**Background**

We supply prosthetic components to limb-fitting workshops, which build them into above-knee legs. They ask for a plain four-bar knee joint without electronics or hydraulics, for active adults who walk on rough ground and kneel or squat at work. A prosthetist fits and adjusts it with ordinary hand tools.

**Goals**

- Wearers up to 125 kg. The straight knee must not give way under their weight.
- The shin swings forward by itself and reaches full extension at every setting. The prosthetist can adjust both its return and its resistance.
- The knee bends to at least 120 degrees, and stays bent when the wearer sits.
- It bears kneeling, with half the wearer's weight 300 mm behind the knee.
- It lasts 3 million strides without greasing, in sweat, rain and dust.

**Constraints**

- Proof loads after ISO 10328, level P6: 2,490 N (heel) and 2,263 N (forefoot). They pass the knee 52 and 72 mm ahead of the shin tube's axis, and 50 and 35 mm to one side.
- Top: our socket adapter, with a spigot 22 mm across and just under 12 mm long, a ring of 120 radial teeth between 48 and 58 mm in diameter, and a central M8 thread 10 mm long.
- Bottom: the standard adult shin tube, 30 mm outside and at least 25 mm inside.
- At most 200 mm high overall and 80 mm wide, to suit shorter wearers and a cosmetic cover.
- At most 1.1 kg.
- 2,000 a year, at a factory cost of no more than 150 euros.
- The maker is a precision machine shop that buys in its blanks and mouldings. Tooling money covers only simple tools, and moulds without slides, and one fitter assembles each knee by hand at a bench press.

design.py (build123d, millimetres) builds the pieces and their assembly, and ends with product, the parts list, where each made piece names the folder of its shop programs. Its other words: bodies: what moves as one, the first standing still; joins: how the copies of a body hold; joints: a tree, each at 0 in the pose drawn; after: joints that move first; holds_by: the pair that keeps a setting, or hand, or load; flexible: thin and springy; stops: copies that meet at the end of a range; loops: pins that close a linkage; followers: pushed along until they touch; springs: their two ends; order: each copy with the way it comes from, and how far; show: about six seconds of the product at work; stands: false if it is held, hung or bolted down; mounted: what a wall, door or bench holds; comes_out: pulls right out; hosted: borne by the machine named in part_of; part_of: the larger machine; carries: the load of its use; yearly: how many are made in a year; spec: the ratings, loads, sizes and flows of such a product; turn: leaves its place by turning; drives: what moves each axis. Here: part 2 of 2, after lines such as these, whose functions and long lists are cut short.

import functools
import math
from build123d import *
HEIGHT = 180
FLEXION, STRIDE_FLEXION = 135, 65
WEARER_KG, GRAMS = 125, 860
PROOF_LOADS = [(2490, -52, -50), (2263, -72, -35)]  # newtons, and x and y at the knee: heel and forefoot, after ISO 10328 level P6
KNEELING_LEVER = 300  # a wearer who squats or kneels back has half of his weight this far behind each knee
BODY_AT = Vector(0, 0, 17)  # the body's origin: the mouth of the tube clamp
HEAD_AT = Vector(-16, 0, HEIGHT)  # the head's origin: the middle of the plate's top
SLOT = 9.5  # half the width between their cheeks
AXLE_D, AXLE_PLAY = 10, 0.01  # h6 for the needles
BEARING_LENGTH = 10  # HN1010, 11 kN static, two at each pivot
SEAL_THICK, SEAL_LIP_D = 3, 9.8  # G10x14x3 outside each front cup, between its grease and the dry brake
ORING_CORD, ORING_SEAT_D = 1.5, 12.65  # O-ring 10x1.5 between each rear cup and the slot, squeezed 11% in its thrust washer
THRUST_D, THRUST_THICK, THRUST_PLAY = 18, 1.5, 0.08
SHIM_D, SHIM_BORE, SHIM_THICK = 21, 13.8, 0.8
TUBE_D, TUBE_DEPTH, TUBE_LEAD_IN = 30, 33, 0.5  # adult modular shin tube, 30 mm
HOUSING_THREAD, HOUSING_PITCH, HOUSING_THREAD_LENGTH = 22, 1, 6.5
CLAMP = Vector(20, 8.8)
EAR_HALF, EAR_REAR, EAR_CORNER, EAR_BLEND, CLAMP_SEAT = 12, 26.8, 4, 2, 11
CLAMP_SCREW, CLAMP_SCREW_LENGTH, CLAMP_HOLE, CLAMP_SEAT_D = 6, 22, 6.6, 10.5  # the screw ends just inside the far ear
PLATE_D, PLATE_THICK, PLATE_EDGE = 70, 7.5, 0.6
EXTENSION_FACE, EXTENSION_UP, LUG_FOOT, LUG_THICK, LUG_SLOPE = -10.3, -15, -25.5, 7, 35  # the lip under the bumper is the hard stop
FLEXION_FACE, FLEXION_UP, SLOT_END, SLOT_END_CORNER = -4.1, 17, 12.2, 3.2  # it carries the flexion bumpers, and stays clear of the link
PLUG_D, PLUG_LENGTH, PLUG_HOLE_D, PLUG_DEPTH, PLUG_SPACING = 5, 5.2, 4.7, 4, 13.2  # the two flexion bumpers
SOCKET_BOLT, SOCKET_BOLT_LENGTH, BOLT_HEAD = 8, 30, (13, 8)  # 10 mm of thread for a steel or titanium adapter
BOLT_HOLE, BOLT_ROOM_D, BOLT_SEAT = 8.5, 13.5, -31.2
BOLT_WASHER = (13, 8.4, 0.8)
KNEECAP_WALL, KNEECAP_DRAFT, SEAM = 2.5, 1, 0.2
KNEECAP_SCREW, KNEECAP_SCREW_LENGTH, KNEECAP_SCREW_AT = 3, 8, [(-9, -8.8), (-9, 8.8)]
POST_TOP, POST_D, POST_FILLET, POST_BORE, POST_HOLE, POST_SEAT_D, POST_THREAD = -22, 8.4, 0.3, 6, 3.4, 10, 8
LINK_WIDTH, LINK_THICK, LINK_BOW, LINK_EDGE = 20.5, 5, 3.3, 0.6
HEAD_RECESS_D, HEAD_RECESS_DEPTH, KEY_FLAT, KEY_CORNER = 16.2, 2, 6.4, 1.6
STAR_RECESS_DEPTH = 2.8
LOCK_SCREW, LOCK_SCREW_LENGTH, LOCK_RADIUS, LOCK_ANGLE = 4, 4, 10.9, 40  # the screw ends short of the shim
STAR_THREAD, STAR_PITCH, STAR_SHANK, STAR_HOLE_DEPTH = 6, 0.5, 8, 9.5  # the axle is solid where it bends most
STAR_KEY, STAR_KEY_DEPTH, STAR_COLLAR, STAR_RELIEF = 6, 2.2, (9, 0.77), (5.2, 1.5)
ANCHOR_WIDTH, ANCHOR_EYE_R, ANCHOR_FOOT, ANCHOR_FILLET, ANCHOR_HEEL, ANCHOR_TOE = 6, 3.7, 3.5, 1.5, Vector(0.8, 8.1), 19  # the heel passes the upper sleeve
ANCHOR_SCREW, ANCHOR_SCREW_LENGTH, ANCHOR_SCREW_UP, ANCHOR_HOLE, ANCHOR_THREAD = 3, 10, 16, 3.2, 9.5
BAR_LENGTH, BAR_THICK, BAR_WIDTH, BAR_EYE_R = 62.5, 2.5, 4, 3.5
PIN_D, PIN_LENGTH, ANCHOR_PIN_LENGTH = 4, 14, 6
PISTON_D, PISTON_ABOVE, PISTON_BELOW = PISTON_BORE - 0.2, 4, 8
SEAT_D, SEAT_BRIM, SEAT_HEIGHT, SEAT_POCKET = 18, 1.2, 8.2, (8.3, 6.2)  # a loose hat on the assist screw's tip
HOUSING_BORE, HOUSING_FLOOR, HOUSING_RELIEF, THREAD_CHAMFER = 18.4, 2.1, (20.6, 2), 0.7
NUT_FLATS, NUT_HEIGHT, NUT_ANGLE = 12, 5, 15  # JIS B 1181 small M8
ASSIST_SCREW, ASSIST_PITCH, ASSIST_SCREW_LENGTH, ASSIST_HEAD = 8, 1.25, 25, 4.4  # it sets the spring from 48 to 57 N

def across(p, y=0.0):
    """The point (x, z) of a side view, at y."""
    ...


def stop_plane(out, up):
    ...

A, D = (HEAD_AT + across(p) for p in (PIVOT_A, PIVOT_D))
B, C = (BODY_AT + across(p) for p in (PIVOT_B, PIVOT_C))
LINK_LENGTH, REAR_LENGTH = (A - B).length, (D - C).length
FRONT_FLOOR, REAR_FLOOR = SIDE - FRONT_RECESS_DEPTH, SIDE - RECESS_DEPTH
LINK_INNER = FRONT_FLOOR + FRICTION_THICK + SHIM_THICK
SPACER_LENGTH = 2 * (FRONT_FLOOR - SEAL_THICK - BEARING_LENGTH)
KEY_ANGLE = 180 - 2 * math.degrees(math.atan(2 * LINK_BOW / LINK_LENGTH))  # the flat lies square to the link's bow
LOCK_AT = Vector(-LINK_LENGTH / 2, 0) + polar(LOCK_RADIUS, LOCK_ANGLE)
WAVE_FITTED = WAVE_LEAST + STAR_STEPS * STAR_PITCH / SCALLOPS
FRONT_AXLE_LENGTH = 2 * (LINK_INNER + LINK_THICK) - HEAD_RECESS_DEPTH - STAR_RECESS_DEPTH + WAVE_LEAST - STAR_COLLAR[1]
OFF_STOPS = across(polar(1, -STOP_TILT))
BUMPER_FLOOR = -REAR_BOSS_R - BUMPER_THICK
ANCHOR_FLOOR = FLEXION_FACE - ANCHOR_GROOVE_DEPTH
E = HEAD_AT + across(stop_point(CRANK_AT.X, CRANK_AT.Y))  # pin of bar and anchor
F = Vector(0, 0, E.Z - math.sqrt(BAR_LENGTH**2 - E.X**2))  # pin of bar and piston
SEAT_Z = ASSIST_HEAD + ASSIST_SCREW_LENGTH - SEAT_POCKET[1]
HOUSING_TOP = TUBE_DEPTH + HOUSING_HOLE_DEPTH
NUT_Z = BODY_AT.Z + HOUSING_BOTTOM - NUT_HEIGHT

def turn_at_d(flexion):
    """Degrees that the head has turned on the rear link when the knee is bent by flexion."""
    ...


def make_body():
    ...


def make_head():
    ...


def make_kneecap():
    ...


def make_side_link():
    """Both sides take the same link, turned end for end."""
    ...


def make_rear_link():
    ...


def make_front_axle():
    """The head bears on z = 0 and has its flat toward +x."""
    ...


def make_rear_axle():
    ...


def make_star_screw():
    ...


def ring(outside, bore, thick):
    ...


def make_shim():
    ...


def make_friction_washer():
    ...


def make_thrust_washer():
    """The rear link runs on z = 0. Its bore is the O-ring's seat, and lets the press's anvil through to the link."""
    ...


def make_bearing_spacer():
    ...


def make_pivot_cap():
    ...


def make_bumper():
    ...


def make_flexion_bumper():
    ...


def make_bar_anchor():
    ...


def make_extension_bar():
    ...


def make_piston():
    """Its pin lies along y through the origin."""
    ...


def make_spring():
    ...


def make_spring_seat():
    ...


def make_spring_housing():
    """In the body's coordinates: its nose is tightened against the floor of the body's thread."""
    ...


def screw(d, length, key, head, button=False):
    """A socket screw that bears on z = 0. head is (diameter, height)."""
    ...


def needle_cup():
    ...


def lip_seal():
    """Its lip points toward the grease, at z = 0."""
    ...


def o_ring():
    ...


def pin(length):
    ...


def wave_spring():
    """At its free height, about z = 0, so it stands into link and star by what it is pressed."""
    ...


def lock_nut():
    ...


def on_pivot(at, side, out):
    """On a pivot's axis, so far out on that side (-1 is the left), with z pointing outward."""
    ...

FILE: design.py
SIDES = (-1, 1)
LINK_PLACES = [Location(Plane((A + B) / 2 + Vector(0, side * LINK_INNER, 0), x_dir=(B - A) * side, z_dir=(0, side, 0))) for side in SIDES]
CUP_PLACES = [*((at, REAR_FLOOR - BEARING_LENGTH) for at in (C, D)), *((at, SPACER_LENGTH / 2) for at in (A, B))]
REAR_PLACE = Location(Plane(C, x_dir=D - C, z_dir=(0, -1, 0)))
KEYED_END = Location((LINK_LENGTH / 2, 0, LINK_THICK - HEAD_RECESS_DEPTH), KEY_ANGLE)
STAR_END = Location((-LINK_LENGTH / 2, 0, LINK_THICK - STAR_RECESS_DEPTH), LOCK_ANGLE)


def on_stop(out, up):
    """On the head between its cheeks, with z pointing out of the stop faces and x across."""
    return Pos(HEAD_AT) * Location(stop_plane(out, up))


if __name__ == "__main__":
    cap, shim, friction_washer, thrust_washer, plug = make_pivot_cap(), make_shim(), make_friction_washer(), make_thrust_washer(), make_flexion_bumper()
    bearing, seal, oring, wave = needle_cup(), lip_seal(), o_ring(), wave_spring()
    lock_screw = screw(LOCK_SCREW, LOCK_SCREW_LENGTH, 2.5, (7.6, 2.2), button=True)
    kneecap_screw = screw(KNEECAP_SCREW, KNEECAP_SCREW_LENGTH, 2.5, (5.5, 3))
    assembly = Compound(children=[
        Pos(BODY_AT) * make_body(),  # Body-1
        Pos(HEAD_AT) * make_head(),  # Head-1
        Pos(HEAD_AT) * make_kneecap(),  # Kneecap-1
        REAR_PLACE * make_rear_link(),  # Rear link-1
        *[place * make_side_link() for place in LINK_PLACES],  # Side link
        *[place * KEYED_END * make_front_axle() for place in LINK_PLACES],  # Front axle
        *[place * STAR_END * Pos(0, 0, WAVE_FITTED / 2) * wave for place in LINK_PLACES],  # Wave spring
        *[place * STAR_END * Pos(0, 0, WAVE_FITTED) * make_star_screw() for place in LINK_PLACES],  # Star screw
        *[place * Pos(LOCK_AT.X, LOCK_AT.Y, LINK_THICK) * lock_screw for place in LINK_PLACES],  # Lock screw
        *[REAR_PLACE * Pos(x, 0, 0) * make_rear_axle() for x in (0, REAR_LENGTH)],  # Rear axle
        *[on_pivot(at, side, out) * bearing for at, out in CUP_PLACES for side in SIDES],  # Needle bearing
        *[on_pivot(at, 1, -SPACER_LENGTH / 2) * make_bearing_spacer() for at in (A, B)],  # Bearing spacer
        *[on_pivot(at, side, FRONT_FLOOR - SEAL_THICK) * seal for at in (A, B) for side in SIDES],  # Seal
        *[on_pivot(at, side, SLOT - THRUST_THICK / 2) * oring for at in (C, D) for side in SIDES],  # O-ring
        *[on_pivot(at, side, FRONT_FLOOR) * friction_washer for at in (A, B) for side in SIDES],  # Friction washer
        *[on_pivot(at, side, LINK_INNER - SHIM_THICK) * shim for at in (A, B) for side in SIDES],  # Shim
        *[on_pivot(at, side, SLOT - THRUST_THICK) * thrust_washer for at in (C, D) for side in SIDES],  # Thrust washer
        *[on_pivot(at, side, REAR_FLOOR) * cap for at in (C, D) for side in SIDES],  # Pivot cap
        on_stop(BUMPER_FLOOR, EXTENSION_UP) * make_bumper(),  # Bumper-1
        *[on_stop(FLEXION_FACE - PLUG_DEPTH, FLEXION_UP) * Pos(side * PLUG_SPACING / 2, 0, 0) * plug for side in SIDES],  # Flexion bumper
        Location(Plane(D, x_dir=OFF_STOPS, z_dir=(0, -1, 0))) * make_bar_anchor(),  # Bar anchor-1
        on_stop(ANCHOR_FLOOR + ANCHOR_FOOT, ANCHOR_SCREW_UP) * screw(ANCHOR_SCREW, ANCHOR_SCREW_LENGTH, 2, (5.7, 1.65), button=True),  # Anchor screw-1
        on_pivot(E, 1, -ANCHOR_PIN_LENGTH / 2) * pin(ANCHOR_PIN_LENGTH),  # Anchor pin-1
        Location(Plane(E + Vector(0, BAR_THICK / 2, 0), x_dir=F - E, z_dir=(0, -1, 0))) * make_extension_bar(),  # Extension bar-1
        on_pivot(F, 1, -PIN_LENGTH / 2) * pin(PIN_LENGTH),  # Pin-1
        Pos(F) * make_piston(),  # Piston-1
        Pos(0, 0, SEAT_Z + SEAT_BRIM) * make_spring(),  # Spring-1
        Pos(0, 0, SEAT_Z) * make_spring_seat(),  # Spring seat-1
        Pos(BODY_AT) * make_spring_housing(),  # Spring housing-1
        Pos(0, 0, NUT_Z) * Rot(0, 0, NUT_ANGLE) * lock_nut(),  # Lock nut-1
        Pos(0, 0, ASSIST_HEAD) * Rot(180, 0, 0) * screw(ASSIST_SCREW, ASSIST_SCREW_LENGTH, 5, (14, ASSIST_HEAD), button=True),  # Assist screw-1
        on_pivot(BODY_AT + across(CLAMP), -1, CLAMP_SEAT) * screw(CLAMP_SCREW, CLAMP_SCREW_LENGTH, 5, (10, 6)),  # Clamp screw-1
        *[Pos(HEAD_AT + Vector(x, y, POST_TOP - KNEECAP_WALL)) * Rot(180, 0, 0) * kneecap_screw for x, y in KNEECAP_SCREW_AT],  # Kneecap screw
        Pos(HEAD_AT + Vector(0, 0, BOLT_SEAT - BOLT_WASHER[2])) * ring(*BOLT_WASHER),  # Bolt washer-1
        Pos(HEAD_AT + Vector(0, 0, BOLT_SEAT - BOLT_WASHER[2])) * Rot(180, 0, 0) * screw(SOCKET_BOLT, SOCKET_BOLT_LENGTH, 6, BOLT_HEAD),  # Socket bolt-1
    ])


def copies(name, *numbers):
    return [f"{name}-{n}" for n in numbers]


def made(folder, material, finish, **more):
    return {"folder": folder, "material": material, "finish": finish, **more}


def thread(male, d, pitch, start, end):
    return {"male": male, "d": d, "pitch": pitch, "from": [0, 0, start], "to": [0, 0, end]}


def put(names, way, travel):
    return {"put": names, "from": list(way), "travel": travel}


LEFT, RIGHT, ABOVE, BELOW = (0, -1, 0), (0, 1, 0), (0, 0, 1), (0, 0, -1)
SEAT_RANGE = [BODY_AT.Z + HOUSING_FLOOR - SEAT_Z, NUT_Z - ASSIST_HEAD]
ASSIST_RANGE = [round(360 * travel / ASSIST_PITCH) for travel in (-ASSIST_SCREW_LENGTH, SEAT_RANGE[1])]


def into_cheek(name, side):
    """A thrust washer comes into the slot from behind, and is pushed into its bore."""
    return {"put": [name], "path": [[0, -side * 2 * THRUST_THICK, 0], [30, 0, 0]]}


def rear_pivot(n):
    """The axle is pressed in while both bores are empty: a sleeve guides it in the left one, and a hollow anvil backs the link itself through the right one.
    O-rings and cups follow over its ends, so no washer, seal or cup feels the press."""
    ends = list(zip((2 * n - 1, 2 * n), (LEFT, RIGHT)))
    return [put([f"Rear axle-{n}"], LEFT, 45), *(put([f"{name}-{k}"], side, 20) for name in ("O-ring", "Needle bearing") for k, side in ends)]


def front_pivot(n):
    """Two cups against their spacer, and a seal behind each, flush with the recess."""
    return [put([f"Needle bearing-{2 * n + 3}"], LEFT, 20), put([f"Bearing spacer-{n}"], RIGHT, 35), put([f"Needle bearing-{2 * n + 4}"], RIGHT, 20),
            put([f"Seal-{2 * n - 1}"], LEFT, 10), put([f"Seal-{2 * n}"], RIGHT, 10)]


def link_group(n, side):
    """A side link with its two shims and its axle."""
    inside = (0, -side[1], 0)
    return {"group": f"side link {n}", "steps": [{"put": [f"Side link-{n}"]}, put(copies("Shim", n, n + 2), inside, 10), put([f"Front axle-{n}"], side, 60)]}


product = {
    "name": "Four-bar prosthetic knee",
    "yearly": 2000,
    "pieces": {
        "Body": made("body", "aluminium 6061-T6", "black anodised", threads=[thread(False, HOUSING_THREAD, HOUSING_PITCH, TUBE_DEPTH, HOUSING_TOP)]),  # the clamp stays in tension, wet with sweat: this alloy doesn't stress-crack
        "Head": made("head", "aluminium 7075-T6", "black anodised"),
        "Kneecap": made("kneecap", "ABS", "glossy black plastic"),
        "Side link": made("side_link", "stainless steel 420", "stainless steel"),
        "Rear link": made("rear_link", "stainless steel 420", "stainless steel"),
        "Front axle": made("front_axle", "case-hardening steel 16MnCr5", "nickel steel", threads=[thread(False, STAR_THREAD, STAR_PITCH, -FRONT_AXLE_LENGTH, STAR_HOLE_DEPTH - FRONT_AXLE_LENGTH)]),
        "Rear axle": made("rear_axle", "bearing steel 100Cr6", "steel"),
        "Star screw": made("star_screw", "stainless steel 303", "stainless steel", threads=[thread(True, STAR_THREAD, STAR_PITCH, -STAR_COLLAR[1] - STAR_RELIEF[1], -STAR_SHANK)]),
        "Shim": made("shim", "stainless steel 304", "stainless steel"),
        "Friction washer": made("friction_washer", "phenolic laminate", "dark grey plastic"),  # runs dry on the shim
        "Thrust washer": made("thrust_washer", "acetal (POM)", "dark grey plastic"),
        "Bearing spacer": made("bearing_spacer", "acetal (POM)", "white plastic"),
        "Pivot cap": made("pivot_cap", "aluminium 5052-H32", "aluminium"),
        "Bumper": made("bumper", "TPU", "black rubber"),  # 95 Shore A
        "Flexion bumper": made("flexion_bumper", "TPU", "black rubber"),  # 85 Shore A
        "Bar anchor": made("bar_anchor", "stainless steel 304", "stainless steel"),
        "Extension bar": made("extension_bar", "phosphor bronze", "bronze"),
        "Piston": made("piston", "acetal (POM)", "white plastic"),
        "Spring": made("spring", "spring steel VDSiCr", "zinc steel"),  # silicon-chrome valve-spring wire, shot-peened, then coated with zinc flake
        "Spring seat": made("spring_seat", "aluminium 6061-T6", "aluminium"),
        "Spring housing": made("spring_housing", "aluminium 6061-T6", "aluminium", threads=[thread(True, HOUSING_THREAD, HOUSING_PITCH, TUBE_DEPTH, TUBE_DEPTH + HOUSING_THREAD_LENGTH)]),
        "Needle bearing": {"bought": "full-complement drawn cup needle roller bearing HN1010, 10x14x10, greased", "material": "bearing steel 100Cr6", "finish": "steel", "grams": 4.6},
        "Seal": {"bought": "lip seal G10x14x3 for drawn cups", "material": "rubber NBR", "finish": "black rubber", "grams": 0.5},
        "O-ring": {"bought": f"ORING {AXLE_D}x{ORING_CORD}", "material": "rubber NBR", "finish": "black rubber"},
        "Wave spring": {"bought": "single-turn wave spring for a 16 mm bore, 15.7x11.7x0.25, 3 waves, 44.5 N at 1.57 mm, stainless", "material": "stainless spring steel 301", "finish": "stainless steel", "grams": 0.17, "flexible": True},
        "Lock screw": {"bought": f"ISO7380 M{LOCK_SCREW}x{LOCK_SCREW_LENGTH}", "finish": "stainless steel"},  # with a locking patch
        "Anchor screw": {"bought": f"ISO7380 M{ANCHOR_SCREW}x{ANCHOR_SCREW_LENGTH}", "finish": "stainless steel"},  # with a locking patch
        "Anchor pin": {"bought": f"ISO2338 {PIN_D}x{ANCHOR_PIN_LENGTH}", "finish": "stainless steel"},
        "Pin": {"bought": f"knurled pin {PIN_D}x{PIN_LENGTH}, 4 mm of straight knurl at one end", "material": "stainless steel 303", "finish": "stainless steel", "grams": 1.4},
        "Assist screw": {"bought": f"ISO7380 M{ASSIST_SCREW}x{ASSIST_SCREW_LENGTH}", "finish": "stainless steel"},
        "Lock nut": {"bought": f"small hexagon nut JIS B 1181 M{ASSIST_SCREW}, {NUT_FLATS} across flats", "material": "stainless steel 304", "finish": "stainless steel", "grams": 3.2, "threads": [thread(False, ASSIST_SCREW, ASSIST_PITCH, 0, NUT_HEIGHT)]},
        "Clamp screw": {"bought": f"ISO4762 M{CLAMP_SCREW}x{CLAMP_SCREW_LENGTH}", "finish": "nickel steel"},  # class 12.9, for 10 to 15 N m
        "Kneecap screw": {"bought": f"ISO4762 M{KNEECAP_SCREW}x{KNEECAP_SCREW_LENGTH}", "finish": "stainless steel"},  # with a locking patch
        "Bolt washer": {"bought": "ribbed safety washer S8, 8.4x13x0.8", "material": "spring steel", "finish": "blackened steel", "grams": 0.5},
        "Socket bolt": {"bought": f"ISO4762 M{SOCKET_BOLT}x{SOCKET_BOLT_LENGTH}", "finish": "blackened steel", "hosted": True},  # class 12.9; goes into the socket's adapter
    },
    "bodies": {
        "shin": ["Body-1", "Spring housing-1", "Clamp screw-1"],
        "rear link": ["Rear link-1", *copies("Rear axle", 1, 2)],
        "head": ["Head-1", "Kneecap-1", *copies("Kneecap screw", 1, 2), "Bumper-1", *copies("Flexion bumper", 1, 2), "Socket bolt-1", "Bolt washer-1", "Bearing spacer-1",
                 "Bar anchor-1", "Anchor screw-1", "Anchor pin-1",
                 *copies("Needle bearing", 3, 4, 5, 6),
                 *(f"{name}-{n}" for name in ("Seal", "Friction washer") for n in (1, 2)),
                 *(f"{name}-{n}" for name in ("O-ring", "Thrust washer", "Pivot cap") for n in (3, 4))],
        # Each star is set by hand, in 10 steps of 3.4 N; here it stands locked at its stop, at 0.2 N m of friction in its pivot
        "side links": [*(f"{name}-{n}" for name in ("Side link", "Front axle", "Wave spring", "Star screw", "Lock screw") for n in (1, 2)), *copies("Shim", 1, 2, 3, 4)],
        "extension bar": ["Extension bar-1"],
        "piston": ["Piston-1", "Pin-1"],
        "assist screw": ["Assist screw-1"],
        "lock nut": ["Lock nut-1"],
        "spring seat": ["Spring seat-1"],
    },
    "joins": [
        *([name, "Head-1", "press"] for name in copies("Needle bearing", 3, 4, 5, 6) + copies("Seal", 1, 2) + copies("Thrust washer", 3, 4) + ["Bumper-1"] + copies("Flexion bumper", 1, 2)),
        *([name, "Body-1", "press"] for name in copies("Needle bearing", 1, 2, 7, 8) + copies("Seal", 3, 4) + copies("Thrust washer", 1, 2)),
        *([name, "Body-1", "glue"] for name in copies("Pivot cap", 1, 2) + copies("Friction washer", 3, 4)),
        *([name, "Head-1", "glue"] for name in copies("Pivot cap", 3, 4) + copies("Friction washer", 1, 2)),
        *([name, f"Side link-{n}", "glue"] for n in (1, 2) for name in copies("Shim", n, n + 2)),
        *([name, "Rear link-1", "press"] for name in copies("Rear axle", 1, 2)),
        # Both eyes of the extension bar are packed with MoS2 grease before their pins go in.
        ["Anchor pin-1", "Bar anchor-1", "press"],
        ["Pin-1", "Piston-1", "press"],
    ],
    "joints": [
        {"name": "pivot C", "type": "hinge", "on": "shin", "moves": "rear link", "at": C, "axis": LEFT},
        {"name": "knee", "type": "hinge", "on": "rear link", "moves": "head", "at": D, "axis": RIGHT, "range": [0, turn_at_d(FLEXION)]},
        {"name": "pivot B", "type": "hinge", "on": "shin", "moves": "side links", "at": B, "axis": LEFT},
        {"name": "bar pin", "type": "hinge", "on": "head", "moves": "extension bar", "at": E, "axis": LEFT},
        {"name": "piston", "type": "slide", "on": "shin", "moves": "piston", "at": F, "axis": BELOW},
        {"name": "assist", "type": "screw", "on": "shin", "moves": "assist screw", "at": [0, 0, SEAT_Z], "axis": ABOVE, "pitch": ASSIST_PITCH,
         "range": ASSIST_RANGE, "after": {"lock nut": -ASSIST_RANGE[1]}, "holds_by": ["Lock nut-1", "Spring housing-1"], "comes_out": True},
        {"name": "lock nut", "type": "screw", "on": "assist screw", "moves": "lock nut", "at": [0, 0, NUT_Z], "axis": ABOVE, "pitch": ASSIST_PITCH,
         "range": [-ASSIST_RANGE[1], 0], "holds_by": ["Lock nut-1", "Spring housing-1"]},
        {"name": "seat", "type": "slide", "on": "shin", "moves": "spring seat", "at": [0, 0, SEAT_Z], "axis": ABOVE, "range": SEAT_RANGE},
    ],
    "drives": [],  # passive: the wearer's hip swings it, and the spring brings it back
    "loops": [
        {"between": ["side links", "head"], "at": A, "axis": LEFT},
        {"between": ["extension bar", "piston"], "at": F, "axis": LEFT},
    ],
    "followers": [{"joint": "seat", "between": ["Spring seat-1", "Assist screw-1"], "toward": -1}],
    # The wearer's weight goes through both links and the first stop. The extension bar carries the spring's force alone.
    "stops": [
        {"joint": "knee", "at": 0, "between": ["Rear link-1", "Bumper-1"]},
        {"joint": "knee", "at": turn_at_d(FLEXION), "between": ["Rear link-1", "Flexion bumper-1"]},
        {"joint": "assist", "at": ASSIST_RANGE[1], "between": ["Lock nut-1", "Spring housing-1"]},
        {"joint": "seat", "at": SEAT_RANGE[0], "between": ["Spring seat-1", "Spring housing-1"]},
        {"joint": "lock nut", "at": 0, "between": ["Lock nut-1", "Spring housing-1"]},
        {"joint": "lock nut", "at": -ASSIST_RANGE[1], "between": ["Lock nut-1", "Assist screw-1"]},
    ],
    "springs": [{"copy": "Spring-1", "from": ["spring seat", [0, 0, SEAT_Z + SEAT_BRIM]], "to": ["piston", [0, 0, F.Z - PISTON_BELOW]]}],
    "order": [
        {"put": ["Body-1"]},
        *front_pivot(2),
        into_cheek("Thrust washer-1", -1),
        into_cheek("Thrust washer-2", 1),
        {"group": "rear link", "steps": [
            {"put": ["Rear link-1"]},
            {"group": "bar", "steps": [{"put": ["Bar anchor-1"]}, put(["Extension bar-1"], OFF_STOPS, 20), put(["Anchor pin-1"], LEFT, 12)]},
            {**put(["@bar"], (1, 0, 0), 75), "turn": {"at": D, "axis": RIGHT, "angle": 40}},
            put(["Piston-1"], BELOW, 15),
            put(["Pin-1"], LEFT, 20),
        ]},
        put(["@rear link"], ABOVE, 60),
        *rear_pivot(1),
        {"group": "head", "steps": [
            {"put": ["Head-1"]},
            put(["Bumper-1", *copies("Flexion bumper", 1, 2)], OFF_STOPS, 32),
            *front_pivot(1),
            into_cheek("Thrust washer-3", -1),
            into_cheek("Thrust washer-4", 1),
            put(["Kneecap-1"], BELOW, 50),
            put(copies("Kneecap screw", 1, 2), BELOW, 45),
            put(["Bolt washer-1"], BELOW, 30),
            put(["Socket bolt-1"], BELOW, 60),
        ]},
        put(["@head"], -OFF_STOPS, 40),
        *rear_pivot(2),
        put(["Anchor screw-1"], OFF_STOPS, 25),
        put(copies("Pivot cap", 1, 3) + copies("Friction washer", 1, 3), LEFT, 10),
        put(copies("Pivot cap", 2, 4) + copies("Friction washer", 2, 4), RIGHT, 10),
        link_group(1, LEFT),
        put(["@side link 1"], LEFT, 60),
        link_group(2, RIGHT),
        put(["@side link 2"], RIGHT, 60),
        put(["Wave spring-1"], LEFT, 10),
        put(["Star screw-1"], LEFT, 15),
        put(["Lock screw-1"], LEFT, 10),
        put(["Wave spring-2"], RIGHT, 10),
        put(["Star screw-2"], RIGHT, 15),
        put(["Lock screw-2"], RIGHT, 10),
        {"group": "assist", "steps": [
            {"put": ["Assist screw-1"]},
            put(["Lock nut-1"], ABOVE, 25),
            put(["Spring housing-1"], ABOVE, 20),
            put(["Spring seat-1"], ABOVE, 45),
            put(["Spring-1"], ABOVE, 40),
        ]},
        put(["@assist"], BELOW, 80),
        put(["Clamp screw-1"], LEFT, 30),
    ],
    "show": [
        *({"move": {"knee": turn_at_d(angle)}, "seconds": seconds} for angle, seconds in ((STRIDE_FLEXION, 0.9), (0, 0.9), (FLEXION, 1.7), (0, 1.7))),
        {"move": {"lock nut": -360}, "seconds": 0.5},
        {"move": {"assist": 360}, "seconds": 0.5},
    ],
    "carries": [{"on": ["Head-1"], "newtons": round(9.81 * WEARER_KG)}],
    "stands": False,
    "mounted": ["Body-1"],
    "part_of": "above-knee prosthesis",
    "spec": {"size": [None, PLATE_D, HEIGHT], "grams": GRAMS, "loads": [
        *({"on": "Head-1", "newtons": newtons, "way": BELOW, "at": [x, y, HEIGHT]} for newtons, x, y in PROOF_LOADS),
        {"joint": "knee", "newton_metres": round(9.81 * WEARER_KG / 2 * KNEELING_LEVER / 1000)},  # on the head, against the flexion stop
    ]},
}
